**Kick-off: cutting head for a household cross-cut paper shredder**

Home users want to destroy letters, bank cards and discs without an office machine. We already make a 21-litre bin. We need the powered head that sits on it.

**Use**
- Take ten A4 sheets of 80 g/m² at once, at 2.5 m/min or more.
- Paper pieces to security level P-4: at most 160 mm².
- Split 120 x 1.2 mm discs and bank cards into strips no wider than 36 mm.
- Start when fed, stop when clear, and back out a jam.
- Work for 2 minutes, then rest for 20.

**Fit**
- Bin rim 328 x 226 mm outside, mouth 320 x 218 mm, sides bowed as on the bin drawing. The head finishes flush with the rim, cord excepted.
- A rib 4 mm thick reaches 14 mm in from the bin's rear wall, 119.5 mm off centre, with its top 28.5 mm below the rim. Use it to sense the bin.
- Height at most 105 mm; mass at most 5 kg, lifted with one hand.

**Safety and supply**
- 220 to 240 V, 50/60 Hz, flat two-pin plug (2.5 A), double insulated.
- IEC 62368-1: the wedge probe, pushed with 90 N, must not reach the cutters. A 250 N push on the top must not bring the housing onto them.
- Lifting the head off cuts the supply at any setting. Its own weight restores it.
- Standby at most 0.5 W; interference to CISPR 14-1.

**Business**
- 100,000 a year, at a factory cost of no more than €25.
- We have moulding, presswork, a toolroom and an assembly line. Regular suppliers cover die casting, turning, powder metal, forging, extrusion, heat treatment, plating, springs, rubber, electronics, motors and fasteners.

The designer's answer:

## What ten sheets ask of the cutters

Ten sheets are about 1 mm thick. I allow 30 N m at the cutters, which on a 16.5 mm radius is 1.8 kN, or about 34 N for each of some 54 cuts. At 29 rpm that takes 92 W. The figure needs a test with real paper. For jams I design to 60 N m, where the control should trip.

P-4 allows 160 mm². Strips about 4 mm wide can then be up to 38 mm long. Three teeth on a 33 mm rim give 34.6 mm.

## Choices that mass, height and cost settle

| Question | Taken | Rejected | Why it loses |
|---|---|---|---|
| Cutters | Pairs of dished sheet blades | 54 solid discs, 3.95 mm thick | Solid discs weigh 1.2 kg against 0.35 kg, which takes the head from an estimated 4.5 kg to 5.4 kg. At even €0.25 each they use €13.50 of the €25. |
| Motor | Universal, 10,500 rpm, 0.78 kg | Induction, about 3 kg | The head would weigh about 6.7 kg. |
| Reduction | Four stages, 360:1 | Three stages of 7.1:1 | The last wheel would have 85 teeth of module 1.5, so about 130 mm across in a 105 mm head. |
| Discs | Own slot with three slitters | Through the paper cutters | A disc would meet about 29 cuts at once instead of three. |

## Keeping 54 blade pairs in register

The shafts are 30 mm apart, so the 33 mm rims overlap by 3 mm. Stations repeat every 8.1 mm. Each pair is 3.95 mm wide and runs in a 4.15 mm gap, with 0.1 mm a side.

Errors would add up over 27 stations, so the spacers are ground to suit each coil of blade strip. Shims at one end set the register; those at the other leave 0.05 mm of end play.

The shafts are 12 mm hexagons. Blades have an 18-corner hole in two versions, so each pair sits 10 degrees on from the last and few teeth strike together. Comb fingers reach to within 1 mm of the spacers and peel off the pieces.

## From 10,500 rpm to 29 rpm

The stages are 56:8, 46:12, 46:12 and 42:12. Rim speed is 29.2 x 2π x 16.5 mm = 3.0 m/min.

The first mesh carries only about 27 N, so its wheel is helical acetal, which runs quietly. The last carries 30 N m / 31.5 mm = 952 N. With a form factor of 0.3, its pinion's roots bear 952 / (11.5 x 1.5 x 0.3) = 184 MPa, and twice that at 60 N m. I allow about 430 MPa for sintered steel, to be tested. Modules grow from 0.7 to 1.5 as the load does.

The compound gears turn on fixed pins held in two plates. Two equal timing gears at the far end turn the second shaft the other way.

## A frame that the drive tries to twist

Torque enters at one side plate and crosses to the second shaft at the other. A tie rod and a 15 x 10 mm anvil bar join the plates, and hardened dowels in the bar's ends resist the twist.

The anvil also supports the disc. Three slitters, 32 mm apart, run in its grooves. An idler brings them their drive from the front timing gear.

## Keeping fingers out and live parts in

The paper inlet is 218 mm long. It narrows from 4.0 mm at the mouth to 3.2 mm, 24 mm down, to stop the wedge probe. The throat's end stands 2.8 mm from the teeth's circle. Two ribs and the grip cup stop 0.2 to 0.4 mm short of the combs, so a pressed top comes to rest on them.

The plastic housing encloses the metal frame, except at the inlets, outlets and vents. A grip opening of 108 x 20 mm lies over the estimated centre of mass, with a closed cup beneath it.

The bin's rib enters a notch less than 5 mm wide, with a 12 mm lead-in, and pushes a sprung plunger onto a switch in one mains lead. The spring gives about 0.33 N/mm, so 2.6 N at full travel, against 44 N of head weight.

## Feeding, stopping and reversing

Paper or a disc swings a plastic flag, whose cam presses a switch beside the throat. The tail then needs about 1 s to clear the cutters; a run-on of about 3 s covers that. A three-place slider gives automatic, off and reverse.

## Materials and processes at 100,000 a year

| Pieces | Material | Process | What it asks of the shape |
|---|---|---|---|
| Tray, cover, grip cup, sensor caps, switch holder | Flame-retardant ABS | Moulding | Even walls, draft, no undercuts |
| Combs, chute, slider | ABS | Moulding | Fingers tapered along the pull |
| Flags, plunger; lens | Acetal; polycarbonate | Moulding | Simple parting |
| Blades | C45 | Progressive die, hardened | One thickness, relieved bends |
| Slitters | C45 | Stamped, hardened, edge ground | Flat, room for the bevel |
| Shafts | 42CrMo4 | Hexagon bar, turned and milled | On the cutter shafts, no groove between gears and blades |
| Plates | Galvanised DX51D | Progressive die, seats reamed | Holes away from bends |
| Slow gears, spacers, idler stud | Sintered steel | Pressed and sintered | Spur teeth, rounded roots, few levels |
| Bushes, gear collars | Sintered bronze | Pressed and sintered | Plain rings and one flange |
| First wheel | Acetal | Moulded blank, hobbed | Even rim, thin web |
| Gear pins | 16MnCr5 | Cold headed, hardened, ground | Small collar |
| Pillars | C10C | Cold headed, riveted | Soft tail |
| Tie rod, anvil | 11SMnPb30 | Cut from bar, drilled, tapped; anvil also milled | Plain sections |
| Slitter sleeves | PA6 | Sawn tube | Plain ring |
| Plunger spring | Spring steel | Coiled | Never closed solid |
| Control board | FR4 | Etched, wave soldered | Wide gaps between mains tracks |
| Labels | PET | Die cut | Simple outline |

Bought parts are the motor with thermal cut-out, chokes, switches, lamp, cord with plug, shims, dowels, washers, clips and screws. The cord is H05VVH2-F, as the head weighs over 3 kg.

## Building from the shafts outward

1. Stack blades and spacers on the cutter shafts, gauge them and choose shims. Mesh the stacks and close the combs round them.
2. Stack the slitters and lay them in the anvil.
3. Fit pillars, pins, bushes, motor and tie rod to the motor plate. Add both cutter groups, then the end plate.
4. Fit the timing, slitter and idler gears, then the reduction gears and gear plate. Grease.
5. Fit controls, grip cup, board and cord to the cover, then screw in the mechanism.
6. Add the tray, with chute and plunger already in it, and close with six screws.

## Check against the brief

| Target | Verdict |
|---|---|
| Ten sheets | To be tested; rests on the 30 N m |
| 2.5 m/min | 3.0 at 10,500 rpm; to be tested under full load |
| 160 mm² | Met: 4.15 x 34.6 = 144 mm² across the sheet, and 3.7 x 34.6 = 128 mm² at an edge that lies hard against the inlet's end. A paper inlet of 220 mm would miss there, with 4.7 x 34.6 = 163 mm²; 218 mm still leaves A4 8 mm of room |
| Disc and card strips, 36 mm | Met: 32 mm |
| Start, stop, reverse | Reverse provided. Start and stop missed with some inlet switches: at the ends of the catalogue tolerance, one sheet may not start the motor or an empty inlet may not stop it; run-on to be tested |
| 2 minutes on, 20 off | Motor heating to be tested |
| Rim and mouth | Met: 328 x 226 mm; body 317.4 x 215.5 mm; cord relief 10 mm proud. The sides' bow is to be checked against the bin drawing |
| Height 105 mm | Met: 92 mm |
| Mass 5 kg | Estimated 4.5 kg; to be weighed, and the one-hand lift tried |
| 2.5 A plug | Met: 330 W / 220 V = 1.5 A |
| 220 to 240 V, 50/60 Hz | A universal motor runs at either frequency; this one is rated at 230 V, so speed and heating at 220 and 240 V are to be tested |
| Double insulation | Frame enclosed in plastic except at the inlets, outlets and vents; to be tested |
| Wedge probe | Estimated to stop 7 mm short; to be tested |
| 250 N push | Estimated 1.3 mm left to the teeth; to be tested |
| Bin interlock | The rib gives 3.5 of the 4 mm travel; switching point to be tested |
| Standby 0.5 W | Estimated 0.48 W, little margin; the board's draw at 240 V, with its parts' tolerances, to be worked out; to be tested |
| CISPR 14-1 | To be tested; the choke value is provisional |
| €25 | Not costed; pieces, bought parts and assembly must be priced at 100,000 a year before release |

**Open before release**
- The last pinion's flanks would pit in steady use. That they last in short household duty isn't shown; their contact stress and life must be worked out.
- The frame is estimated to twist 3 degrees with ten sheets and 5 at the trip. Teeth may then brush the opposite rims, and the cover's foot bosses come near yield. The ties between the plates must become stiffer and the bosses stronger; the model has neither change yet.
- Metal forced into the disc slot could break the idler's screw before the overload trip acts. The screw and stud need more strength, or the trip a lower setting.
- Switching back to automatic on a jam gives full stall torque for about 0.5 s. That could stretch the dowel holes and overload the gear teeth, so the control must limit the motor's current on restarting, and first samples need repeated jam tests.
- The inlet switches need a closer operating point than catalogues promise, and the reverse relay must pull in at 70% of its rated voltage. Before release the switch supplier must sort the inlet switches to a band still to be worked out from the flag's swing with one sheet, which will add to their price.

The model lacks the sorting band for the inlet switches.

design.py (build123d, millimetres) builds the pieces and their assembly, and ends with product, the parts list, where each made piece names the folder of its shop programs. Its other words: bodies: what moves as one, the first standing still; joins: how the copies of a body hold; joints: a tree, each at 0 in the pose drawn; holds_by: the pair that keeps a setting, or hand, or load; stops: copies that meet at the end of a range; couples: gears, screws, belts and cables; followers: pushed along until they touch; springs: their two ends; cables: drawn only; order: each copy with the way it comes from, and how far; show: about six seconds of the product at work; yearly: how many are made in a year; spec: the ratings, loads, sizes and flows of such a product; lead: screwed in along its way. Part 1 of 2:

FILE: design.py
"""Head of a ten-sheet cross-cut paper shredder. It lies upside down: paper enters at z = 0 and leaves upward."""
import math
from functools import cache

from build123d import *


# ---- Housings. A plan is four arcs: half width, its radius, front, its radius, rear, corner radius.
WALL, DRAFT, FINE_DRAFT = 2.2, 1, 0.6
RIM_Z, DECK_Z, LAND_Z = 52, 80, 91
SEAM_Z = RIM_Z - WALL
RIM_PLAN = (164, 380, -118, 385, 108, 17)
BASE_PLAN = (158.7, 340, -113, 360, 102.5, 12)
LAND_PLAN = (158, 330, -100.5, 440, 101.5, 9)
WIDEST_Y, REAR_R, SEAM_GAP = 15, 1100, 0.4
STEP_X, WINDOW_L, WINDOW_W, WINDOW_LIP = 109.5, 220, 57, 4
RECESSES = [(141.5, -66.5, -22), (-141.5, -66.5, 202), (-138.5, 88.5, 90)]  # x, y and the way each opens
RECESS_W = 10
WELLS = [(0, -93, DECK_Z), (-25, 94.5, DECK_Z), (138, 77, LAND_Z)] + [(x, y, RIM_Z) for x, y, _ in RECESSES]
WELL_D, SEAT_Z = 7, 35
PAD = [(62, -82, 35.5, 10), (60, -82, 31.5, 14.5), (72, -81, 8, 17.5)]  # x, y, length, width
PAD_H, PAD_SLOT = 2.5, (72, -80.5, 4.4, 13)
BUMP, BUMP_STEP, BUMP_ARCH = (-124.5, -46.5, 11.5, 13), 0.5, 0.6  # an arched blister
RIM_NOTCHES = [(-58.5, -111.3, -9, 13), (161.8, 12, 90, 13), (159.5, 56, 96, 8)]  # x, y, angle, length; the last takes a key
LABEL, STICKER, LABEL_T = (0, 67.3, 60, 39), (-55, 68.5, 11.5, 16.5), 0.2
DISC_Y, OUTLET_L, OUTLET_W = -56.2, 127, 9
LUG_XS, LUG_OFFSET, LUG_L, LUG_W = (-39, -8.5, 24, 54.5), 8.5, 10.5, 3
PANEL_X, PANEL_H, KNEE_Z, CROWN_INSET = 123, 5, 32, 10  # the cover's top
INLET_GAP, THROAT_Z, THROAT_DRAFT = 3.2, 24, 1  # the narrow mouth keeps the wedge probe of IEC 62368-1 off the teeth
PAPER_INLET, DISC_INLET = 218, 123  # for A4 paper (ISO 216) and 120 mm discs
INLETS = [(0, PAPER_INLET, 180), (DISC_Y, DISC_INLET, 0)]  # y, length, the turn of its sensor about z
GRIP_Y, GRIP_L, GRIP_W, GRIP_BEAD = 30, 108, 20, 1.2  # the handle's opening: fingers hook under the top, over the centre of mass
CUP, CUP_Z, CUP_WALL, CUP_EAR = (0, 24.5, 114, 35), 19.8, 1.8, 63  # shuts the housing under the handle: x, y, length, width
BACKING_XS, BACKING_Y, BACKING_L = (-43, 19), -12, 20  # ribs beside the paper sensor back the top on the front comb, as the cup does on the rear one
VENT_XS, VENT_W, VENT_ZS = [-100 + 4.5 * k for k in range(16)], 2, (10, 28)  # in the rear wall, where nothing falls on the motor
CORD_X, CORD_END = 17, 118
CORD_Z, CORD_NECK = 46, 7.6
GATE_Y, GATE_W = RIM_PLAN[4] - WALL - SEAM_GAP, 6  # a flat for the tray's gate, on the flange's edge in the cord slot

# ---- Cutters
AXIS_Z, CENTRES = 45, 30
STATIONS, PITCH, SIDE_PLAY, INDEX = 27, 8.1, 0.1, 10
HALF = (PITCH / 2 - SIDE_PLAY) / 2  # width of one blade over its flanges
BLADE_T, RIM_R, TIP_R, DISH_D = 0.57, 16.5, 21, 21  # the die must hold the dish to 0.05 in height, or the rims rub
BLADE_BEND = 1.5 * BLADE_T
CURL, DISH_H = BLADE_BEND + BLADE_T, HALF - BLADE_T
LIP_W, LIP_ANGLE, TOOTH_BACK, TOOTH_ROOT, TOOTH_BEVEL = 5, 14, 6, 16, 45
RELIEF = 0.8  # notches beside the flanges
HEX, HEX_PLAY, HEX_END = 12, 0.05, 110.8
MARK_D, MARK_R = 1.5, 8.8  # a hole that tells offset blades from plain ones
SHIM_D, SHIM_T, STACK_PLAY = 20, 1, 0.05  # DIN 988, 0.1 to 1.4 thick: left shims set both stacks in register, right ones their end play
FRONT_XS = [PITCH * (k - (STATIONS - 1) / 2 + 0.25) for k in range(STATIONS)]
REAR_XS = [x - PITCH / 2 for x in FRONT_XS]
SPACER_D, SPACER_BORE, SPACER_L = 17, 14, PITCH - 2 * BLADE_T  # ground to suit each coil of blade strip, so that the pitch holds
COMB_BACK, COMB_TOP, COMB_BOTTOM, COMB_WALL = 39.5, DECK_Z - WINDOW_LIP - 0.2 - AXIS_Z, -25, 2.5
RAIL_Y, HORN_Y, FINGER_T = 25.5, 7, 2.9
PEEL_Y, PEEL_Z = 13, 10.3  # the fingers' tips stand 1 off the spacers
NOTCH_Y, NOTCH_R = CENTRES / 2 + 0.5, 9.2  # leaves the shaft room to bow under load
TENON_Z, TENON_L, TENON_W = 4, 12, 3

# ---- Frame and drive
PLATE_X, PLATE_T, PLATE_BEND, PLATE_Z = 113, 2, 2, 14.5
FOOT_X, FOOT_YS, FOOT_W, FOOT_Z = 104, (-58.7, 54), 14, PLATE_Z - PLATE_T - PLATE_BEND
BORE, JOURNAL, FLATS, FLATS_CUTTER = 12, 11.95, 10, 5
BUSH_D, BUSH_TIGHT, BUSH_FLANGE, BUSH_FLANGE_T, BUSH_L = 16, 0.04, 18, 2, 6
STACK_END = PLATE_X - BUSH_FLANGE_T - STACK_PLAY / 2  # each stack runs between the flanges of its bushes
LONG_END = STACK_END + FRONT_XS[0] - BLADE_T - SHIM_T
SHORT_END = LONG_END - PITCH / 2
GEAR_X, GEAR_L, OUTPUT_W, TIMING_W, SLITTER_W, END_PLAY = 121, 18.6, 11.5, 13, 10.5, 0.2
PIN_BORE, PIN_D, PIN_TIGHT, PIN_COLLAR, PIN_OUT = 6, 5.92, 0.03, 9, 1
PIN_COLLAR_L = GEAR_X - END_PLAY - PLATE_X - PLATE_T
PILLAR_D, PILLAR_L, PILLAR_END, PILLAR_HOLE, RIVET_D = 8, PIN_COLLAR_L + GEAR_L + 2 * END_PLAY, 6, 6.1, 7.7
GEAR_PLATE_X = PLATE_X + PLATE_T + PILLAR_L
ROD_D, ROD_THREAD, ROD_DRILLED = 8, 11, 14
LOCK_D, LOCK_BORE, LOCK_T = 8, 4.3, 0.5  # DIN 6798 A washers under the frame's screws, whose button heads clear the first wheel
STUD_D, STUD_SPIGOT, STUD_BORE, STUD_FOOT, STUD_L = 11.85, 8.5, 5.3, 16, GEAR_X + TIMING_W + END_PLAY - PLATE_X - PLATE_T
STUD_THREAD, STUD_CORE, WASHER_D, WASHER_T = 5, 4.2, 15, 1.2  # the idler's screw, of class 10.9, and its ISO 7093 washer
WHEEL_W, PINION_L, COLLAR_D, WEB_DEPTH, WEB_D, FIRST_HUB, FIRST_FLOOR = 5.6, 12.2, 10, 3, 37, 19, 1.2
FIRST_W = 8  # the first wheel's rim reaches back to just short of the screw heads
COLLAR_L, IDLER_BORE = GEAR_L - PINION_L, 12
CLIPS = {10: (20, 1.2), 9: (18.5, 1.1), 2.3: (6, 0.6)}  # DIN 6799: groove, outside, thickness
# normal module, pinion, wheel, shift, helix: 360 to 1 in all, greased
STAGES = [(0.7, 8, 56, 0.4, 25), (1, 12, 46, 0.3, 0), (1.25, 12, 46, 0.3, 0), (1.5, 12, 42, 0.3, 0)]
TIMING_M, TIMING_TEETH, SLITTER_TEETH, THINNING = 1.5, 20, 16, 0.08
ROOT_ROUND = 0.5  # modules: the sintered teeth have fully rounded roots, at least so high
SLIT_PITCH, SLITTER_R, SLITTER_ROOT, SLITTER_T, SLITTER_LAND, SLITTER_GULLET, SLITTER_POINTS = 32, 17, 14, 1, 0.2, 15.8, 16
SLIT_XS = (-SLIT_PITCH, 0, SLIT_PITCH)
ANVIL_FACE, ANVIL_W, ANVIL_H, ANVIL_LEAD, ANVIL_GROOVE = -11.3, 15, 10, 2, 3  # from its screws
ANVIL_TAPS = [(-1, 4, 3.3), (1, STUD_THREAD, STUD_CORE)]  # end, thread, core hole
DOWEL_Y, DOWEL_D, DOWEL_L, DOWEL_SEAT, DOWEL_HOLE, SPIGOT_L = -8, 3, 8, 2.98, 7.5, PLATE_T - 0.2
SLEEVE_D, SLEEVE_L = 18, SLIT_PITCH - SLITTER_T
SLEEVE_XS = [s * (SLITTER_T / 2 + a) - (s < 0) * SLEEVE_L for s in (-1, 1) for a in (0, SLIT_PITCH, SLIT_PITCH + SLEEVE_L)]
SLEEVES_END = max(SLEEVE_XS) + SLEEVE_L
CHUTE_GAP, CHUTE_WAIST, CHUTE_WALL, CHUTE_FLANGE, CHUTE_EAR = 4.4, 58, 2, 21, 70
CHUTE_SEAT = DECK_Z - WALL - 8


def beside(centre, distance, angle):
    """The (y, z) of an axis at a distance and angle from another."""
    return centre[0] + distance * math.cos(math.radians(angle)), centre[1] + distance * math.sin(math.radians(angle))


FRONT, REAR = (-CENTRES / 2, AXIS_Z), (CENTRES / 2, AXIS_Z)
SPANS = [m * (a + b) / 2 / math.cos(math.radians(helix)) for m, a, b, _, helix in STAGES]
THIRD = beside(FRONT, SPANS[3], 19)
SECOND = beside(THIRD, SPANS[2], -43)
FIRST = beside(SECOND, SPANS[1], 63)
MOTOR = beside(FIRST, SPANS[0], -74)
IDLER = beside(FRONT, CENTRES, 198)
SLITTER = beside(IDLER, TIMING_M * (TIMING_TEETH + SLITTER_TEETH) / 2, 164)
PINS, BUSHES = [FIRST, SECOND, THIRD], [FRONT, REAR, SLITTER]
TIE_ROD, DOWEL, PILLARS = (-IDLER[0], 60), (IDLER[0] + DOWEL_Y, IDLER[1]), [(19, 21), (-6, 82), (48, 82)]
TIES = [IDLER, TIE_ROD]  # the anvil, on the idler's axis, and the rod tie the side plates
MOTOR_STACK, MOTOR_CORNER, CRADLE_X, CRADLE_GAP = 52, 14, -62.5, 0.4  # ribs in both housings catch the motor in a knock
MOTOR_BOSS, MOTOR_BOLT, MOTOR_LEADS = 12, 14, (-12, -4, 4, 12)
TAG_END, TAG_Z, BRUSH_LEADS = -14, -85.5, MOTOR_LEADS[::2]  # the motor's tags; the first and the third are the brushes'
CHOKE_D, CHOKE_L, CHOKE_WIRE, CHOKE_LEAD, CHOKE_SEAT = 5, 9, 0.8, 4, 3  # a choke at each brush, soldered into its tag
MOTOR_SCREWS = [beside(MOTOR, MOTOR_BOLT, a) for a in (90, 270)]
MOTOR_PLATE = [(-83, PLATE_Z), (84, PLATE_Z), (84, 66), (58, 88), (-14, 88), (-83, 60)]
END_PLATE = [(-83, PLATE_Z), (90, PLATE_Z), (90, 66), (-50, 66), (-83, 60)]
GEAR_PLATE = [(11, PLATE_Z), (28, PLATE_Z), (58, 24), (73, 60), (55, 88), (-16, 88)]

# ---- Controls
KEY_X, KEY_Y, KEY_W, KEY_MOUTH, KEY_FLOOR = 119.5, 81, 4.6, 12, 70  # notch for the bin's rib
PLUNGER_Y, PLUNGER_D, PLUNGER_TRAVEL, GUIDE_Z, HEAD_Z, HEAD_H = 85, 3, 4, 62, 81, 3
SPRING_D, SPRING_WIRE, SPRING_FREE, SPRING_L = 4.2, 0.35, 15, HEAD_Z - KEY_FLOOR
BIN_SWITCH = (6.4, 20, 10, 20, 13)  # thickness, length, height, lever, its angle at rest
BIN_HINGE, KNUCKLE = (69, 55), 0.5
BIN_HOLES = [(3.25, -7.5), (12.75, -7.5)]  # from the hinge: a subminiature microswitch (DIN 41635 B) has its holes 9.5 apart
HOLDER, HOLDER_T, HOLDER_HOLES = (2.5, -8.75, 41, 26.5), 1.5, [(-13, -16), (-13, -2)]  # keeps 8 between the live tags and the frame: y, z, length, width
SWITCH_HOLE, PEG_D, PEG_HEAD, PEG_HEAD_H, BIN_THREAD = 2.2, 2, 3.4, 0.8, 3
BIN_SCREWS = [(BIN_HINGE[0] + y, BIN_HINGE[1] + z) for y, z in HOLDER_HOLES]
# A sensor, from the middle of its inlet: the work swings a plastic flag, whose cam presses a switch well away from the throat.
FLAG_Y, FLAG_Z, FLAG_D, FLAG_XS, FLAG_W, FLAG_T = 7.5, 5, 3, (-10, 10), 3.6, 1.6  # a card meets one finger at least
FLAG_L, FLAG_LEAN, FLAG_SWING, FLAG_STOP, FLAG_BEARING, CAM_X, CAM_L = 15.5, 58, 39, 9.9, 13.3, 23, 5.3
SENSOR, SENSOR_HOLES, SENSOR_HINGE = (5.8, 12.8, 6.5, 15, 10), [(1.15, -5.5), (7.65, -5.5)], (36, 11.2, 9.7)
SENSOR_SWING = 11.5  # the cam holds the lever partly in, so that one sheet takes it past its operating point, 6.8 above the holes
CAP_Z, CAP_T, CAP_XS, CAP_YS, CAP_SCREWS = 12.7, 1.8, (-15, 39), (5.7, 21), [(-6, 16), (18, 16)]
PLUNGER_TIP = BIN_HINGE[1] + (PLUNGER_Y + PLUNGER_D / 2 - BIN_HINGE[0]) * math.tan(math.radians(BIN_SWITCH[4])) + 0.2
MODE_X, MODE_Y, MODE_Z, MODE_EARS, KNOB_W, KNOB_L, STEM = 140, 47, 16.5, 18, 7, 8, 3
MODE_DETENT, MODE_TRAVEL = 3, 3.3  # the cover stops the slider just past the outer detents
END_FLOOR, LED_Y, MODE_POLES, MODE_TAGS = PANEL_H + WALL, 15, (-3.5, 3.5), (-6, 0, 6)
LENS_PIN, LENS_D, LENS_Z = 3.5, 5.8, 13.5  # the lamp is at mains potential: its lens keeps a finger 10 from the leads
SKIRT_Z, SKIRT_L = END_FLOOR + 0.2, 22
BOARD_X, BOARD_Y, BOARD_Z, BOARD_L, BOARD_W, BOARD_T = 49, 67.5, 11, 94, 50, 1.6
BOARD_HOLES = [(x, y) for x in (-43, 43) for y in (-21, 21)]
# headers for plugs (JST VH at mains voltage, else XH): first pin, step and count
PADS = {"mains": ((-35, 19.5), (7.92, 0), 2), "switches": ((-11, 19.5), (11.88, 0), 2), "motor": ((-41, 11), (0, -7.92), 4),
        "panel": ((42.5, -6), (0, 2.5), 5), "inlets": ((31, -20), (2.5, 0), 2)}
# slotted ribs pinch the leads, clear of the fan and the frame's edges: x, first y, count
WIRE_RIBS = {"motor": (-14, 45, 4), "panel": (114, 64, 7), "front": (108, -26, 2), "rear": (108, 24, 2)}
WIRE_D, WIRE_PITCH, WIRE_Z = 1.8, 3, 5

UP = (Align.CENTER, Align.CENTER, Align.MIN)


def tan(angle):
    return math.tan(math.radians(angle))


def level(z):
    return Plane.XY.offset(z)


def block(x, y, length, width, wide_z, narrow_z, draft=DRAFT, mode=Mode.ADD):
    """Adds or cuts a drafted block that has its full size at wide_z."""
    with BuildSketch(level(wide_z)) as base:
        with Locations((x, y)):
            Rectangle(length, width)
    extrude(base.sketch, narrow_z - wide_z, taper=draft, mode=mode)


def post(x, y, d, z0, z1, draft=0, mode=Mode.ADD):
    """Adds or cuts a round post of diameter d at z0, which widens by its draft toward z1."""
    with Locations(Location((x, y, z0), (180 * (z1 < z0), 0, 0))):
        if draft:
            Cone(d / 2, d / 2 + abs(z1 - z0) * tan(draft), abs(z1 - z0), align=UP, mode=mode)
        else:
            Cylinder(d / 2, abs(z1 - z0), align=UP, mode=mode)


def edges_at(part, z):
    return part.edges().filter_by(lambda e: abs(e.bounding_box().min.Z - z) < 0.01 and e.bounding_box().size.Z < 0.01)


def plan(sizes, z, inset=0):
    side, side_r, front, front_r, rear, corner = sizes
    arcs = [(0, front + front_r, front_r), (0, rear - REAR_R, REAR_R), (side - side_r, WIDEST_Y, side_r), (side_r - side, WIDEST_Y, side_r)]
    with BuildSketch(level(z)) as outline:
        Rectangle(400, 300)
        for x, y, r in arcs:
            with Locations(Location((x, y), 45)):
                Circle(r - inset, mode=Mode.INTERSECT)
        fillet(outline.vertices(), corner - inset)
    return outline.sketch


@cache
def tray_form(inset):
    """The tray's outside, or the room that lies inset behind it."""
    with BuildPart() as form:
        loft([plan(BASE_PLAN, SEAM_Z - bool(inset), inset), plan(LAND_PLAN, LAND_Z - inset, inset)], ruled=True)
        block(0, 0, 2 * (STEP_X + inset + 0.4), 300, LAND_Z + 1, DECK_Z - inset, 2, Mode.SUBTRACT)
        with BuildSketch(level(LAND_Z + 1)):
            for x, y, angle in RECESSES:
                with Locations(Location((x, y), angle) * Pos(15, 0)):
                    SlotCenterToCenter(30, RECESS_W + 2 * inset + 0.6)
        extrude(amount=SEAM_Z - LAND_Z - 3, taper=DRAFT, mode=Mode.SUBTRACT)
        if not inset:
            fillet(form.edges(Select.NEW).filter_by(lambda e: e.bounding_box().size.Z > 3), 2.5)
            fillet(edges_at(form.part, LAND_Z), 1.5)
            fillet(edges_at(form.part, DECK_Z).filter_by(lambda e: abs(e.center().X) < 1), 3)
        with BuildSketch(level(DECK_Z - inset)):
            for x, y, length, width in PAD:
                with Locations((x, y)):
                    RectangleRounded(length - 2 * inset, width - 2 * inset, 1)
        extrude(amount=PAD_H)
        block(KEY_X, KEY_Y + 20, KEY_W + 2 * inset + 0.4, 40 + 2 * inset, LAND_Z, KEY_FLOOR - inset, FINE_DRAFT, Mode.SUBTRACT)
        with BuildSketch(Plane.XZ.offset(inset - KEY_Y - 0.2)):
            with Locations((KEY_X, LAND_Z)):
                RegularPolygon(KEY_MOUTH / 2 + 1.4 * inset, 4)
        extrude(amount=-40, mode=Mode.SUBTRACT)
    return form.part


def wells(grow):
    with BuildPart() as tubes:
        for x, y, top in WELLS:
            post(x, y, WELL_D + 2 * grow, SEAT_Z - grow, top - grow / 2, FINE_DRAFT)
    return tubes.part


def make_tray():
    outside, room, tubes, bores = tray_form(0), tray_form(WALL), wells(WALL), wells(0)
    flange = plan(RIM_PLAN, SEAM_Z, WALL + SEAM_GAP)
    with BuildPart() as tray:
        extrude(flange, WALL)
        block(CORD_X, GATE_Y - 1, GATE_W, 2, SEAM_Z, RIM_Z, 0)
        for x, y, angle, length in RIM_NOTCHES:
            with Locations(Location((x, y, SEAM_Z), angle)):
                Box(length, 5, WALL, align=UP, mode=Mode.SUBTRACT)
        add(outside)
        add(room, mode=Mode.SUBTRACT)
        add(tubes)
        add(bores, mode=Mode.SUBTRACT)
        for x, y, _ in WELLS:
            post(x, y, 3.8, SEAT_Z - WALL, SEAT_Z, mode=Mode.SUBTRACT)
        # cutter window with its lip
        block(0, 0, 2 * (STEP_X + WALL) - 0.4, WINDOW_W + 2 * WALL, DECK_Z - WALL, DECK_Z - WINDOW_LIP)
        block(0, 0, WINDOW_L + 0.6, WINDOW_W + 0.6, LAND_Z, DECK_Z - WINDOW_LIP, mode=Mode.SUBTRACT)
        # disc outlet, its tongues, and the windows for the chute's lugs
        with BuildSketch(level(DECK_Z)):
            with Locations((0, DISC_Y)):
                Rectangle(OUTLET_L, OUTLET_W)
            with Locations([(x, DISC_Y) for x in LUG_XS]):
                Rectangle(LUG_L, OUTLET_W, mode=Mode.SUBTRACT)
                Rectangle(LUG_L, CHUTE_GAP - 0.8)
                with GridLocations(0, 2 * LUG_OFFSET, 1, 2):
                    Rectangle(LUG_L, LUG_W)
        extrude(amount=-WALL, mode=Mode.SUBTRACT)
        block(*PAD_SLOT, DECK_Z + PAD_H, DECK_Z - WALL, 0, Mode.SUBTRACT)
        x, y, length, width = BUMP
        with BuildSketch(Plane((x, y, LAND_Z), (0, 1, 0), (1, 0, 0))):
            with BuildLine():
                SagittaArc((-width / 2, BUMP_STEP), (width / 2, BUMP_STEP), BUMP_ARCH)
                Polyline((-width / 2, BUMP_STEP), (-width / 2, 0), (width / 2, 0), (width / 2, BUMP_STEP))
            make_face()
        extrude(amount=length / 2, both=True)
        block(x, y, length - WALL, width - WALL, LAND_Z - WALL, LAND_Z - WALL + BUMP_ARCH, 0, Mode.SUBTRACT)
        for x in (-CHUTE_EAR, CHUTE_EAR):
            post(x, DISC_Y, 5.8, CHUTE_SEAT, DECK_Z - WALL, FINE_DRAFT)
            post(x, DISC_Y, 2.3, CHUTE_SEAT, DECK_Z - WALL, -FINE_DRAFT, Mode.SUBTRACT)
        block(*LABEL[:2], LABEL[2] + 1.2, LABEL[3] + 1.2, DECK_Z, DECK_Z - 2 * LABEL_T, 0, Mode.SUBTRACT)
        block(CRADLE_X, MOTOR[0], 1.5, MOTOR_STACK - 2 * MOTOR_CORNER, DECK_Z - WALL, MOTOR[1] + MOTOR_STACK / 2 + CRADLE_GAP, FINE_DRAFT)
        # guide of the interlock plunger
        post(KEY_X, PLUNGER_Y, 6.2, GUIDE_Z, KEY_FLOOR - 1, DRAFT)
        post(KEY_X, PLUNGER_Y, PLUNGER_D + 0.3, GUIDE_Z, KEY_FLOOR, mode=Mode.SUBTRACT)
    return tray.part

@cache
def cover_form(inset):
    """The cover's outside, or the room that lies inset behind it."""
    slope = (CROWN_INSET - 1) / KNEE_Z
    with BuildPart() as keep:
        loft([plan(RIM_PLAN, PANEL_H + inset, CROWN_INSET + inset * (1 - slope)), plan(RIM_PLAN, DECK_Z, CROWN_INSET + inset - slope * (DECK_Z - PANEL_H))], ruled=True)
        if not inset:
            fillet(edges_at(keep.part, PANEL_H), 3)
        block(0, 0, 2 * (PANEL_X - inset + 1), 300, RIM_Z + 1, -1)
    with BuildPart() as form:
        loft([plan(RIM_PLAN, inset, CROWN_INSET + inset * (1 - slope)), plan(RIM_PLAN, KNEE_Z, 1 + inset), plan(RIM_PLAN, RIM_Z, inset)], ruled=True)
        if not inset:
            fillet(edges_at(form.part, 0), 3)
        add(keep.part, mode=Mode.INTERSECT)
        flare = 2 * (THROAT_Z * tan(THROAT_DRAFT) + inset)
        for y, length, _ in INLETS:
            block(0, y, length + flare, INLET_GAP + flare, 0, THROAT_Z, THROAT_DRAFT, Mode.SUBTRACT)
    return form.part


def at_inlet(inlet, x, y):
    """A point of a sensor, in the product's x and y."""
    way = -1 if inlet[2] else 1
    return way * x, inlet[0] + way * y


@cache
def vents(side):
    """Each slot is cut half from inside (-1) and half from outside (1)."""
    inset = CROWN_INSET + WALL / 2 - (CROWN_INSET - 1) * sum(VENT_ZS) / 2 / KNEE_Z
    with BuildPart() as slots:
        for x in VENT_XS:
            y = RIM_PLAN[4] - REAR_R + math.sqrt((REAR_R - inset) ** 2 - x ** 2)
            block(x, y + side * 3.4, VENT_W + 0.3, 8, *((0, VENT_ZS[1]) if side > 0 else (KNEE_Z, VENT_ZS[0])), FINE_DRAFT)
    return slots.part


def cover_slots():
    """The slots for the flags' fingers, which rest on the far wall, and for the cord."""
    with BuildPart() as slots:
        for inlet in INLETS:
            for x in FLAG_XS:
                block(*at_inlet(inlet, x, 0), FLAG_W + 1.1, 11, THROAT_Z + 1, FLAG_STOP, FINE_DRAFT)
                block(*at_inlet(inlet, x, 2.9), FLAG_W + 1.1, 5.2, THROAT_Z + 1, FLAG_Z - 0.5, FINE_DRAFT)
        block(CORD_X, RIM_PLAN[4] - 1, CORD_NECK + 0.3, 6, RIM_Z, CORD_Z - CORD_NECK / 2, FINE_DRAFT)
    return slots.part


def make_cover():
    outside, room, slots = cover_form(0), cover_form(WALL), [cover_slots(), vents(-1), vents(1)]
    with BuildPart() as fittings:
        block(CRADLE_X, MOTOR[0], 1.6, MOTOR_STACK + 2, 0, 18, FINE_DRAFT)
        with BuildSketch(Plane.YZ.offset(CRADLE_X)):
            with Locations(MOTOR):
                RectangleRounded(MOTOR_STACK + 2 * CRADLE_GAP, MOTOR_STACK + 2 * CRADLE_GAP, MOTOR_CORNER + CRADLE_GAP)
        extrude(amount=WALL, both=True, mode=Mode.SUBTRACT)
        bosses = [(x, y, SEAT_Z - WALL, 2.8) for x, y, _ in WELLS]
        bosses += [(x, y, FOOT_Z, 2.8) for x in (-FOOT_X, FOOT_X) for y in FOOT_YS]
        bosses += [(BOARD_X + x, BOARD_Y + y, BOARD_Z, 2.3) for x, y in BOARD_HOLES]
        bosses += [(MODE_X, MODE_Y + y, MODE_Z, 2.3) for y in (-MODE_EARS, MODE_EARS)]
        bosses += [(x, CUP[1], BOARD_Z, 2.3) for x in (-CUP_EAR, CUP_EAR)]
        bosses += [(*at_inlet(inlet, x, y), CAP_Z, 2.3) for inlet in INLETS for x, y in CAP_SCREWS]
        for x, y, top, pilot in bosses:
            post(x, y, 2.6 * pilot, top, 0, FINE_DRAFT)
            post(x, y, pilot, top, 0, -FINE_DRAFT, Mode.SUBTRACT)
        # bearings of the flags, and pegs for their switches
        for inlet in INLETS:
            for x in (-FLAG_BEARING, FLAG_BEARING):
                block(*at_inlet(inlet, x, FLAG_Y), 1.6, 7.6, 0, FLAG_Z + 4, FINE_DRAFT)
                block(*at_inlet(inlet, x, FLAG_Y), 2, FLAG_D + 0.4, FLAG_Z + 4, FLAG_Z - FLAG_D / 2 - 0.15, FINE_DRAFT, Mode.SUBTRACT)
            x, y, z = SENSOR_HINGE
            for along, up in SENSOR_HOLES:
                post(*at_inlet(inlet, x - along, y - up), 3, z - SENSOR[0] / 2, 0, FINE_DRAFT)
                post(*at_inlet(inlet, x - along, y - up), PEG_D, z + 2, 0, FINE_DRAFT)
        for x in BACKING_XS:
            block(x, BACKING_Y, 1.6, BACKING_L, 0, CUP_Z, FINE_DRAFT)
        for x, y, count in WIRE_RIBS.values():
            block(x, y + WIRE_PITCH * (count - 1) / 2, 1.5, WIRE_PITCH * count + 2, 0, WIRE_Z + 3, FINE_DRAFT)
            for k in range(count):
                block(x, y + WIRE_PITCH * k, 2, WIRE_D - 0.2, WIRE_Z + 3, WIRE_Z - WIRE_D / 2, FINE_DRAFT, Mode.SUBTRACT)
        with Locations((0, GRIP_Y - GRIP_W / 2 - GRIP_BEAD - 0.2, WALL)):
            Cylinder(GRIP_BEAD, GRIP_L - 10, rotation=(0, 90, 0))
        x, y, angle, length = RIM_NOTCHES[2]
        with BuildSketch(level(KNEE_Z - 12)):
            with Locations(Location((x, y), angle)):
                Rectangle(length - 0.3, 4.6)
        extrude(amount=RIM_Z - KNEE_Z + 12, taper=FINE_DRAFT)
        add(cover_form(WALL / 2), mode=Mode.INTERSECT)
    with BuildPart() as cover:
        add(outside)
        add(room, mode=Mode.SUBTRACT)
        add(fittings.part)
        for slot in slots:
            add(slot, mode=Mode.SUBTRACT)
        with BuildSketch():
            with Locations((0, GRIP_Y)):
                RectangleRounded(GRIP_L, GRIP_W, 5)
        extrude(amount=WALL, mode=Mode.SUBTRACT)
        fillet(edges_at(cover.part, 0).filter_by(lambda e: abs(e.center().Y - GRIP_Y) < GRIP_W and abs(e.center().X) < GRIP_L), 1)
        block(MODE_X, MODE_Y, KNOB_W + 0.5, KNOB_L + 2 * MODE_TRAVEL, PANEL_H, END_FLOOR, 0, Mode.SUBTRACT)
        post(MODE_X, LED_Y, LENS_PIN + 0.1, PANEL_H, END_FLOOR, mode=Mode.SUBTRACT)
    return cover.part


def make_grip_cup():
    x, y, length, width = CUP
    with BuildPart() as cup:
        for z in (WALL, CUP_Z):
            block(*CUP, BOARD_Z, z, FINE_DRAFT)
        with BuildSketch(level(BOARD_Z)):
            with Locations((x, y)):
                SlotCenterToCenter(2 * CUP_EAR, 9)
                with GridLocations(2 * CUP_EAR, 0, 2, 1):
                    Circle(1.6, mode=Mode.SUBTRACT)
        extrude(amount=CUP_WALL)
        block(x, y, length - 2 * CUP_WALL, width - 2 * CUP_WALL, WALL, CUP_Z - CUP_WALL, FINE_DRAFT, Mode.SUBTRACT)
    return cup.part


def make_flag():
    """Its axle lies along x. Two fingers cross the inlet, and a cam stands beside them."""
    with BuildPart() as flag:
        with BuildSketch(Plane.YZ.offset(-FLAG_BEARING - 2)):
            Circle(FLAG_D / 2)
        extrude(amount=FLAG_BEARING + CAM_X + 4)
        Cylinder(FLAG_D / 2 + 0.4, 2 * FLAG_BEARING - 2, rotation=(0, 90, 0))
        for x in FLAG_XS:
            with BuildSketch(Plane.YZ.offset(x)):
                with PolarLocations(FLAG_L / 2, 1, 90 + FLAG_LEAN):
                    SlotCenterToCenter(FLAG_L, FLAG_T)
            extrude(amount=FLAG_W / 2, both=True)
        post(CAM_X, 0, 2.3, CAM_L, 0, DRAFT)
        fillet(edges_at(flag.part, CAM_L), 1)
    return flag.part


def make_sensor_cap():
    """Its legs keep the flag in its bearings, its plate keeps the switch on its pegs, and its edge ends the flag's swing."""
    with BuildPart() as cap:
        with BuildSketch(level(CAP_Z)):
            with Locations((CAP_XS[0], CAP_YS[0])):
                RectangleRounded(CAP_XS[1] - CAP_XS[0], CAP_YS[1] - CAP_YS[0], 0.5, align=Align.MIN)
            with Locations(CAP_SCREWS):
                Circle(1.6, mode=Mode.SUBTRACT)
        extrude(amount=CAP_T)
        for x in (-FLAG_BEARING, FLAG_BEARING):
            block(x, FLAG_Y, 1.6, FLAG_D - 0.5, CAP_Z, FLAG_Z + FLAG_D / 2 + 0.15, FINE_DRAFT)
    return cap.part


def make_lens():
    with BuildPart() as lens:
        post(0, 0, LENS_PIN, END_FLOOR, PANEL_H - 0.5)
        post(0, 0, LENS_D, END_FLOOR, LENS_Z, -FINE_DRAFT)
        post(0, 0, 3.05, LENS_Z - 4.5, LENS_Z, FINE_DRAFT, Mode.SUBTRACT)
    return lens.part


def make_comb():
    back, front, deep = Plane.XZ.offset(-COMB_BACK), Plane.XZ.offset(1), COMB_BACK - COMB_WALL + 1
    middle, height, slot = (COMB_TOP + COMB_BOTTOM) / 2, COMB_TOP - COMB_BOTTOM, PITCH - FINGER_T + 2 * deep * tan(FINE_DRAFT)
    with BuildPart() as paper_way:
        with BuildSketch(front):
            Rectangle(WINDOW_L + 0.8, 2 * height)
        extrude(amount=-deep, taper=FINE_DRAFT)
        with BuildSketch(Plane.YZ):
            Polygon((-1, COMB_BOTTOM - 1), (HORN_Y, COMB_BOTTOM - 1), (HORN_Y, 0), (PEEL_Y, 0), (PEEL_Y, PEEL_Z), (RAIL_Y, COMB_TOP), (-1, COMB_TOP), align=None)
        extrude(amount=PLATE_X, both=True, mode=Mode.INTERSECT)
    with BuildPart() as comb:
        with BuildSketch(back):
            with Locations((0, middle)):
                Rectangle(2 * PLATE_X - 0.2, height)
        extrude(amount=COMB_BACK, taper=FINE_DRAFT)
        # a slot for each pair of blades leaves the fingers standing; the end slots reach the cheeks
        with BuildSketch(front):
            with Locations([(x, middle) for x in (*REAR_XS, FRONT_XS[-1])]):
                Rectangle(slot, height - 2 * COMB_WALL)
        extrude(amount=-deep, taper=FINE_DRAFT, mode=Mode.SUBTRACT)
        add(paper_way.part, mode=Mode.SUBTRACT)
        # notches for the shaft and for the cover's throat
        with BuildSketch(Plane.YZ):
            with Locations((NOTCH_Y, 0)):
                Circle(NOTCH_R)
            Polygon((-1, -NOTCH_R - 0.3), (NOTCH_Y, -NOTCH_R), (NOTCH_Y, NOTCH_R), (-1, NOTCH_R + 0.3), align=None)
            Polygon((-1, COMB_BOTTOM - 1), (HORN_Y, COMB_BOTTOM - 1), (HORN_Y, COMB_BOTTOM + 5), (-1, COMB_BOTTOM + 5.2), align=None)
        extrude(amount=PLATE_X, both=True, mode=Mode.SUBTRACT)
        with BuildSketch(back):
            with Locations((0, TENON_Z)), GridLocations(2 * PLATE_X, 0, 2, 1):
                Rectangle(2 * PLATE_T + 1, TENON_L)
        extrude(amount=TENON_W)
    return comb.part


def make_chute():
    """Its lips and lugs locate it in the deck, and two screws through its flange hold it there."""
    under, length = DECK_Z - WALL, DISC_INLET
    with BuildPart() as chute:
        for end in (THROAT_Z, under):
            block(0, 0, length + 2 * CHUTE_WALL + 1, CHUTE_GAP + 2 * CHUTE_WALL + 0.2, CHUTE_SEAT, end, FINE_DRAFT)
        with BuildSketch(level(CHUTE_SEAT)):
            RectangleRounded(2 * CHUTE_EAR + 9, CHUTE_FLANGE, 3)
            with GridLocations(2 * CHUTE_EAR, 0, 2, 1):
                Circle(1.6, mode=Mode.SUBTRACT)
        extrude(amount=-CHUTE_WALL)
        with BuildSketch(level(under)):
            Rectangle(OUTLET_L - 2, OUTLET_W - 0.8)
            with Locations([(x, 0) for x in LUG_XS]):
                Rectangle(LUG_L + 1, OUTLET_W, mode=Mode.SUBTRACT)
        extrude(amount=WALL - 0.3)
        for x in LUG_XS:
            for y in (-LUG_OFFSET, LUG_OFFSET):
                block(x, y, LUG_L - 1, LUG_W - 0.4, CHUTE_SEAT, DECK_Z - 0.3, FINE_DRAFT)
        block(0, 0, length, CHUTE_GAP, DECK_Z, CHUTE_WAIST, DRAFT, Mode.SUBTRACT)
        block(0, 0, length, CHUTE_GAP, THROAT_Z, CHUTE_WAIST, 0.65, Mode.SUBTRACT)
        # slots for the slitters, and a notch for the anvil
        for x in SLIT_XS:
            block(x, 0, 4, 12, THROAT_Z, CHUTE_WAIST, FINE_DRAFT, Mode.SUBTRACT)
        block(0, 5.7, length + 20, 10, THROAT_Z, IDLER[1] + ANVIL_H / 2 + 0.5, FINE_DRAFT, Mode.SUBTRACT)
    return chute.part


def blade_flange(plane, width):
    with BuildPart() as flange:
        with BuildSketch(plane):
            with BuildLine():
                FilletPolyline((-CURL - RELIEF, 0), (0, 0), (0, HALF), radius=CURL)
                FilletPolyline((-CURL - RELIEF, BLADE_T), (-BLADE_T, BLADE_T), (-BLADE_T, HALF), radius=BLADE_BEND)
                Line((0, HALF), (-BLADE_T, HALF))
                Line((-CURL - RELIEF, 0), (-CURL - RELIEF, BLADE_T))
            make_face()
        extrude(amount=width)
    return flange.part


def star_hole(offset):
    """Corners of a hole that takes the hexagon at every second INDEX; offset blades give the steps between."""
    radii = [(HEX / 2 + HEX_PLAY) / math.cos(math.radians(a)) for a in (30, 30 - INDEX)]
    return [beside((0, 0), radii[k % 2], offset + k * INDEX) for k in range(360 // INDEX)]


@cache
def dished_blade(offset):
    """A dished plate with three teeth. Each tooth and the rim ahead of it are flanged toward the other blade of the pair."""
    tooth = blade_flange(Plane((TOOTH_ROOT, 0, 0), (0, 1, 0), (1, 0, 0)), TIP_R - TOOTH_ROOT)
    lip = Rot(Z=LIP_ANGLE) * blade_flange(Plane((RIM_R, LIP_W / 2, 0), (1, 0, 0), (0, -1, 0)), LIP_W)
    bevel, gullet = Plane((TIP_R, 0, 0), z_dir=(-tan(TOOTH_BEVEL), 0, -1)), RIM_R - CURL - RELIEF
    with BuildPart() as blade:
        with BuildSketch():
            Circle(RIM_R)
            with PolarLocations(0, 3):
                Polygon((gullet, -TOOTH_BACK), (TIP_R, -CURL - RELIEF), (TIP_R, -CURL), (gullet, -CURL), align=None)
                Polygon((gullet, -CURL), (TIP_R, -CURL), (TIP_R, 2), (gullet, 2), align=None, mode=Mode.SUBTRACT)
            with PolarLocations(RIM_R, 3, LIP_ANGLE):
                Rectangle(2 * (CURL + RELIEF), LIP_W + 2 * RELIEF, mode=Mode.SUBTRACT)
        extrude(amount=BLADE_T)
        with PolarLocations(0, 3):
            add([tooth, lip])
        for turn in (0, 120, 240):
            split(bisect_by=Plane(Rot(Z=turn) * bevel.location))
        post(0, 0, DISH_D, HALF, BLADE_T, 45)
        post(0, 0, DISH_D, DISH_H, 0, 45, Mode.SUBTRACT)
        with BuildSketch():
            Polygon(*star_hole(offset), align=None)
            if offset:
                with Locations((MARK_R, 0)):
                    Circle(MARK_D / 2)
        extrude(amount=HALF, mode=Mode.SUBTRACT)
    return blade.part


def make_left_blade():
    return dished_blade(0)


def make_right_blade():
    return mirror(dished_blade(0), Plane.XZ)


def make_left_offset_blade():
    return dished_blade(INDEX)


def make_right_offset_blade():
    return mirror(dished_blade(INDEX), Plane.XZ)


def ring(outside, bore, length):
    with BuildPart() as part:
        post(0, 0, outside, 0, length)
        Hole(bore / 2)
    return part.part


def make_spacer():
    return ring(SPACER_D, SPACER_BORE, SPACER_L)


def make_long_end_spacer():
    return ring(SPACER_D, SPACER_BORE, LONG_END)


def make_short_end_spacer():
    return ring(SPACER_D, SPACER_BORE, SHORT_END)


def make_sleeve():
    return ring(SLEEVE_D, SPACER_BORE, SLEEVE_L)


def make_slitter():
    with BuildPart() as slitter:
        with BuildSketch(Plane.XZ):
            Polygon((0, -SLITTER_T / 2), (SLITTER_ROOT, -SLITTER_T / 2), (SLITTER_R, -SLITTER_LAND / 2),
                    (SLITTER_R, SLITTER_LAND / 2), (SLITTER_ROOT, SLITTER_T / 2), (0, SLITTER_T / 2), align=None)
        revolve(axis=Axis.Z)
        with BuildSketch():
            Polygon(*slitter_outline(), align=None)
            RegularPolygon(HEX / 2 + HEX_PLAY, 6, major_radius=False, mode=Mode.SUBTRACT)
        extrude(amount=SLITTER_T, both=True, mode=Mode.INTERSECT)
    return slitter.part


def slitter_outline():
    tooth = [(SLITTER_GULLET, 0), (SLITTER_R - 0.1, 0.4), (SLITTER_R - 0.1, 0.6)]
    return [beside((0, 0), r, (k + f) * 360 / SLITTER_POINTS) for k in range(SLITTER_POINTS) for r, f in tooth]


# The width of the gear on each shaft's left and right end. No groove weakens a cutter shaft between its gears and its blades.
SHAFTS = {"drive": (OUTPUT_W, TIMING_W), "driven": (0, TIMING_W), "slitter": (0, SLITTER_W)}
SHIMS = [(x, axis) for left, right, axis in ((FRONT_XS[0] - BLADE_T, FRONT_XS[-1] + BLADE_T, FRONT), (REAR_XS[0] - BLADE_T, REAR_XS[-1] + BLADE_T, REAR),
                                             (-SLEEVES_END, SLEEVES_END, SLITTER)) for x in (left - SHIM_T, right)]


def shaft_ends(name):
    """For each end: its sign, its distance from the middle, its clip grooves (diameter, inner flank) and whether it has flats."""
    stack_groove = [(10, SLEEVES_END + SHIM_T)] * (name == "slitter")
    return [(sign, GEAR_X + gear + 3.5 if gear else PLATE_X + BUSH_L, stack_groove + [(9, GEAR_X + gear + 0.1)] * bool(gear), bool(gear))
            for sign, gear in zip((-1, 1), SHAFTS[name])]


def shaft(name):
    with BuildPart() as part:
        with BuildSketch():
            RegularPolygon(HEX / 2, 6, major_radius=False)
        extrude(amount=HEX_END, both=True)
        for sign, end, grooves, has_flats in shaft_ends(name):
            post(0, 0, JOURNAL, sign * HEX_END, sign * end)
            chamfer(edges_at(part.part, sign * end), 0.5)
            for d, start in grooves:
                with BuildSketch(level(sign * start)):
                    Circle(HEX)
                    Circle(d / 2, mode=Mode.SUBTRACT)
                extrude(amount=sign * (CLIPS[d][1] + 0.05), mode=Mode.SUBTRACT)
            if has_flats:
                with BuildSketch(Plane.YZ):
                    with Locations((0, sign * (GEAR_X + 10))), GridLocations(FLATS + FLATS_CUTTER, 0, 2, 1):
                        SlotCenterToCenter(20, FLATS_CUTTER, rotation=90)
                extrude(amount=HEX, both=True, mode=Mode.SUBTRACT)
    return part.part


def make_drive_shaft():
    return shaft("drive")


def make_driven_shaft():
    return shaft("driven")


def make_slitter_shaft():
    return shaft("slitter")


def make_bush():
    with BuildPart() as bush:
        post(0, 0, BUSH_FLANGE, 0, -BUSH_FLANGE_T)
        post(0, 0, BUSH_D + BUSH_TIGHT, 0, BUSH_L)
        Hole(BORE / 2)
    return bush.part


def end_holes(x, d, depth, ends=(-1, 1)):
    """Drills the ends of a bar that spans the side plates."""
    for sign in ends:
        post(x, 0, d, sign * PLATE_X, sign * (PLATE_X - depth), mode=Mode.SUBTRACT)


def make_tie_rod():
    with BuildPart() as rod:
        post(0, 0, ROD_D, -PLATE_X, PLATE_X)
        end_holes(0, 4, ROD_THREAD)
        end_holes(0, 3.3, ROD_DRILLED)
    return rod.part

def make_anvil():
    """A disc slides over its face, and the slitters cut through it into the grooves."""
    with BuildPart() as anvil:
        with BuildSketch() as section:
            with Locations((ANVIL_FACE + ANVIL_W / 2, 0)):
                Rectangle(ANVIL_W, ANVIL_H)
            chamfer(section.vertices().sort_by_distance((ANVIL_FACE, -ANVIL_H))[0], ANVIL_LEAD)
        extrude(amount=PLATE_X, both=True)
        with Locations([(ANVIL_FACE, 0, x) for x in SLIT_XS]):
            Box(2 * ANVIL_GROOVE, ANVIL_H, ANVIL_GROOVE, mode=Mode.SUBTRACT)
        for end, thread, core in ANVIL_TAPS:
            end_holes(0, thread, ROD_THREAD, [end])
            end_holes(0, core, ROD_DRILLED, [end])
        end_holes(DOWEL_Y, DOWEL_SEAT, DOWEL_HOLE)
    return anvil.part


def make_gear_pin():
    """Pressed into the motor plate up to its collar; the gear plate carries its other end."""
    top = PILLAR_L + PLATE_T + PIN_OUT
    with BuildPart() as pin:
        post(0, 0, PIN_BORE + PIN_TIGHT, 0, -PLATE_T)
        post(0, 0, PIN_D, 0, top)
        post(0, 0, PIN_COLLAR, 0, PIN_COLLAR_L)
        fillet(pin.edges().filter_by(lambda e: e.geom_type == GeomType.CIRCLE and (e.radius > 4 or not 0 <= e.center().Z <= PIN_COLLAR_L)), 0.3)
    return pin.part


def make_pillar(tail=0):
    """Riveted flush in the motor plate; its spigot and screw locate and hold the gear plate. With a tail, it is not yet riveted."""
    top = PILLAR_L + SPIGOT_L
    with BuildPart() as pillar:
        post(0, 0, PILLAR_END, -PLATE_T - tail, top)
        post(0, 0, PILLAR_D, 0, PILLAR_L)
        if not tail:
            post(0, 0, PILLAR_END, (RIVET_D - PILLAR_END) / 2 - PLATE_T, -PLATE_T, 45)
        post(0, 0, 4, top, top - ROD_THREAD, mode=Mode.SUBTRACT)
        post(0, 0, 3.3, top, top - ROD_DRILLED, mode=Mode.SUBTRACT)
    return pillar.part


def make_idler_stud():
    """Its screw draws the foot against the end plate and the anvil; the idler runs between the foot and a washer."""
    with BuildPart() as stud:
        post(0, 0, STUD_SPIGOT, 0, -SPIGOT_L)
        post(0, 0, STUD_FOOT, 0, PIN_COLLAR_L)
        post(0, 0, STUD_D, 0, STUD_L)
        Hole(STUD_BORE / 2)
    return stud.part


@cache
def teeth(module, count, shift=0, helix=0):
    """The section of involute teeth of 20 degrees, with one on +x."""
    slant = math.cos(math.radians(helix))
    pitch = module * count / 2 / slant
    base, root, tip = pitch * math.cos(math.atan(tan(20) / slant)), pitch + module * (shift - 1.25), pitch + module * (shift + 1)
    involute = lambda r: math.tan(a := math.acos(base / max(r, base))) - a
    half = lambda r: math.degrees((math.pi / 2 + 2 * shift * tan(20) - THINNING) / count + involute(pitch) - involute(r))
    at = lambda r, side: Vector(beside((0, 0), r, side * half(r)))
    start = max(base, root if helix else root + ROOT_ROUND * module)
    foot = root if helix else start  # the hob rounds the helical roots, which are drawn flat
    tooth = [Edge.make_three_point_arc(at(start, side), at((start + tip) / 2, side), at(tip, side)) for side in (-1, 1)]
    tooth += [Edge.make_line(at(foot, side), at(start, side)) for side in (-1, 1) if start > foot]
    tooth += [Edge.make_line(at(tip, -1), at(tip, 1)), Edge.make_three_point_arc(at(foot, 1), Vector(beside((0, 0), root, 180 / count)), at(foot, -1).rotate(Axis.Z, 360 / count))]
    return Face(Wire([edge.rotate(Axis.Z, k * 360 / count) for k in range(count) for edge in tooth]))


def pinion(stage):
    module, count, _, shift, helix = STAGES[stage]
    return teeth(module, count, shift, helix)


def wheel(stage):
    module, _, count, shift, helix = STAGES[stage]
    return teeth(module, count, -shift, helix)


def lead(count):
    """The length in which a tooth of the first pair winds once round."""
    return math.pi * STAGES[0][0] * count / math.sin(math.radians(STAGES[0][4]))


def helical(section, lead, z0, z1):
    """Teeth that lie as the section does at z = 0; a negative lead is left-handed."""
    start = Pos(Z=z0) * Rot(Z=360 * z0 / lead) * section
    return Solid.extrude_linear_with_rotation(start, (0, 0, z0), (0, 0, z1 - z0), 360 * (z1 - z0) / lead)


def seat():
    """A bore with two flats."""
    with BuildSketch() as bore:
        Circle(BORE / 2 + 0.05)
        Rectangle(2 * BORE, FLATS + 0.1, mode=Mode.INTERSECT)
    return bore.sketch


def gear(levels, bore):
    """Levels of (outline, from, to) round one bore."""
    with BuildPart() as part:
        for outline, z0, z1 in levels:
            extrude(Pos(Z=z0) * outline, z1 - z0, dir=(0, 0, 1))
        extrude(bore, GEAR_L, both=True, mode=Mode.SUBTRACT)
    return part.part


def make_first_wheel(blank=None):
    """Its toothed pocket is pressed on the first pinion, and the pocket's floor is caught between that and the pin's collar."""
    back = WHEEL_W - FIRST_W
    blank, pocket = blank or helical(wheel(0), -lead(STAGES[0][2]), back, WHEEL_W), Pos(Z=FIRST_FLOOR) * scale(pinion(1), 0.994)
    with BuildPart() as part:
        add(blank)
        post(0, 0, WEB_D, back, WEB_DEPTH, -FINE_DRAFT, Mode.SUBTRACT)
        post(0, 0, FIRST_HUB, 0, WEB_DEPTH)
        post(0, 0, PIN_BORE + 0.4, 0, WHEEL_W, mode=Mode.SUBTRACT)
        extrude(pocket, WHEEL_W, dir=(0, 0, 1), mode=Mode.SUBTRACT)
    return part.part


def make_first_pinion():
    return gear([(pinion(1), FIRST_FLOOR, PINION_L)], Circle(PIN_BORE / 2))


def make_second_gear():
    return gear([(wheel(1), 0, WHEEL_W), (pinion(2), WHEEL_W, PINION_L)], Circle(PIN_BORE / 2))


def make_third_gear():
    step = COLLAR_L + WHEEL_W + 3 * END_PLAY
    return gear([(pinion(3), 0, step), (wheel(2), step, GEAR_L)], Circle(PIN_BORE / 2))


def make_gear_collar():
    return ring(COLLAR_D, PIN_BORE, COLLAR_L)


def make_output_gear():
    return gear([(wheel(3), 0, OUTPUT_W)], seat())


def make_timing_gear():
    return gear([(teeth(TIMING_M, TIMING_TEETH), 0, TIMING_W)], seat())


def make_idler_gear():
    return gear([(teeth(TIMING_M, TIMING_TEETH), 0, TIMING_W)], Circle(IDLER_BORE / 2))


def make_slitter_gear():
    return gear([(teeth(TIMING_M, SLITTER_TEETH), 0, SLITTER_W)], seat())


# Plates lie in their own x and y as the product's y and z. Holes are (places, diameter).
SHARED_HOLES = [(BUSHES, BUSH_D), ([TIE_ROD], 4.5), ([DOWEL], DOWEL_D + 0.1)]
MOTOR_HOLES = SHARED_HOLES + [([IDLER], 4.5), (PINS, PIN_BORE), (PILLARS, PILLAR_HOLE), ([MOTOR], MOTOR_BOSS), (MOTOR_SCREWS, 4.5)]
END_HOLES = SHARED_HOLES + [([IDLER], STUD_SPIGOT + 0.1), (BIN_SCREWS, BIN_THREAD)]
GEAR_HOLES = [(PINS, PIN_BORE), (PILLARS, PILLAR_HOLE)]
MORTISES = [(s * (COMB_BACK - TENON_W / 2), AXIS_Z + TENON_Z) for s in (-1, 1)]
MORTISE, PLATE_CORNER, FOOT_REACH, FOOT_HOLE = (TENON_W + 0.3, TENON_L + 0.3), 5, PLATE_X - FOOT_X + 6, 4


def plate(outline, holes, feet=0):
    """A plate; a side plate has two feet, bent toward the sign of feet, and mortises for the combs."""
    face, away = PLATE_T * (feet > 0), PLATE_T * (feet < 0)
    with BuildPart() as part:
        with BuildSketch() as blank:
            Polygon(*outline, align=None)
            fillet(blank.vertices(), PLATE_CORNER)
            for places, d in holes:
                with Locations(places):
                    Circle(d / 2, mode=Mode.SUBTRACT)
            if feet:
                with Locations(MORTISES):
                    Rectangle(*MORTISE, mode=Mode.SUBTRACT)
        extrude(amount=PLATE_T)
        for y, z in PILLARS if feet > 0 else ():
            post(y, z, RIVET_D, PLATE_T, PLATE_T - (RIVET_D - PILLAR_HOLE) / 2, -45, Mode.SUBTRACT)
        for y in FOOT_YS if feet else ():
            toe = face + feet * FOOT_REACH
            with BuildSketch(Plane.YZ.offset(y)) as section:
                Polygon((PLATE_Z + 1, face), (FOOT_Z + PLATE_T, face), (FOOT_Z + PLATE_T, toe), (FOOT_Z, toe), (FOOT_Z, away), (PLATE_Z + 1, away), align=None)
                for corner, r in (((FOOT_Z + PLATE_T, face), PLATE_BEND), ((FOOT_Z, away), PLATE_BEND + PLATE_T)):
                    fillet(section.vertices().sort_by_distance(corner)[0], r)
            extrude(amount=FOOT_W / 2, both=True)
            with Locations(Location((y, FOOT_Z, face + feet * (PLATE_X - FOOT_X)), (90, 0, 0))):
                Hole(FOOT_HOLE / 2, 2 * PLATE_T)
    return part.part


def make_motor_plate():
    return plate(MOTOR_PLATE, MOTOR_HOLES, 1)


def make_end_plate():
    return plate(END_PLATE, END_HOLES, -1)


def make_gear_plate():
    return plate(GEAR_PLATE, GEAR_HOLES)


def make_switch_holder(tail=0):
    """The bin switch is heat-staked on its pegs, so that no metal passes it. With a tail, they are not yet staked."""
    top = HOLDER_T + BIN_SWITCH[0]
    with BuildPart() as holder:
        with BuildSketch():
            with Locations(HOLDER[:2]):
                RectangleRounded(*HOLDER[2:], 2)
            with Locations(HOLDER_HOLES):
                Circle(1.7, mode=Mode.SUBTRACT)
        extrude(amount=HOLDER_T)
        for y, z in BIN_HOLES:
            post(y, z, PEG_D + 0.15, HOLDER_T, top + tail, -FINE_DRAFT)
            if not tail:
                post(y, z, PEG_HEAD, top, top + PEG_HEAD_H)
    return holder.part


def make_plunger():
    stop = KEY_FLOOR + PLUNGER_TRAVEL
    with BuildPart() as plunger:
        post(0, 0, PLUNGER_D, PLUNGER_TIP, GUIDE_Z - 0.7)
        post(0, 0, 2.3, GUIDE_Z - 0.7, GUIDE_Z)
        post(0, 0, PLUNGER_D, GUIDE_Z, HEAD_Z)
        with BuildSketch(Plane.YZ):
            Polygon((-3, HEAD_Z), (3.5, HEAD_Z), (3.5, stop), (6, stop), (6, HEAD_Z + HEAD_H), (-3, HEAD_Z + HEAD_H), align=None)
        extrude(amount=(KEY_W - 0.6) / 2, both=True)
    return plunger.part


def make_spring():
    return ring(SPRING_D, SPRING_D - 2 * SPRING_WIRE, SPRING_L)


def make_slider():
    with BuildPart() as slider:
        block(0, 0, KNOB_W + 4, SKIRT_L, SKIRT_Z, SKIRT_Z + 1.5, 0)
        block(0, 0, KNOB_W, KNOB_L, SKIRT_Z, 1)
        fillet(edges_at(slider.part, 1), 1)
        block(0, 0, STEM + 3.4, STEM + 3.4, SKIRT_Z + 1.5, MODE_Z - 0.2)
        block(0, 0, STEM + 0.3, STEM + 0.3, MODE_Z, 3, FINE_DRAFT, Mode.SUBTRACT)
    return slider.part


def pad(name, k):
    (x, y), (dx, dy), _ = PADS[name]
    return x + k * dx, y + k * dy


def make_board():
    with BuildPart() as board:
        with BuildSketch():
            Rectangle(BOARD_L, BOARD_W)
            with Locations(BOARD_HOLES):
                Circle(1.6, mode=Mode.SUBTRACT)
            with Locations([pad(name, k) for name in ("mains", "switches", "motor") for k in range(PADS[name][2])]):
                Circle(0.85, mode=Mode.SUBTRACT)
        extrude(amount=BOARD_T)
    return board.part
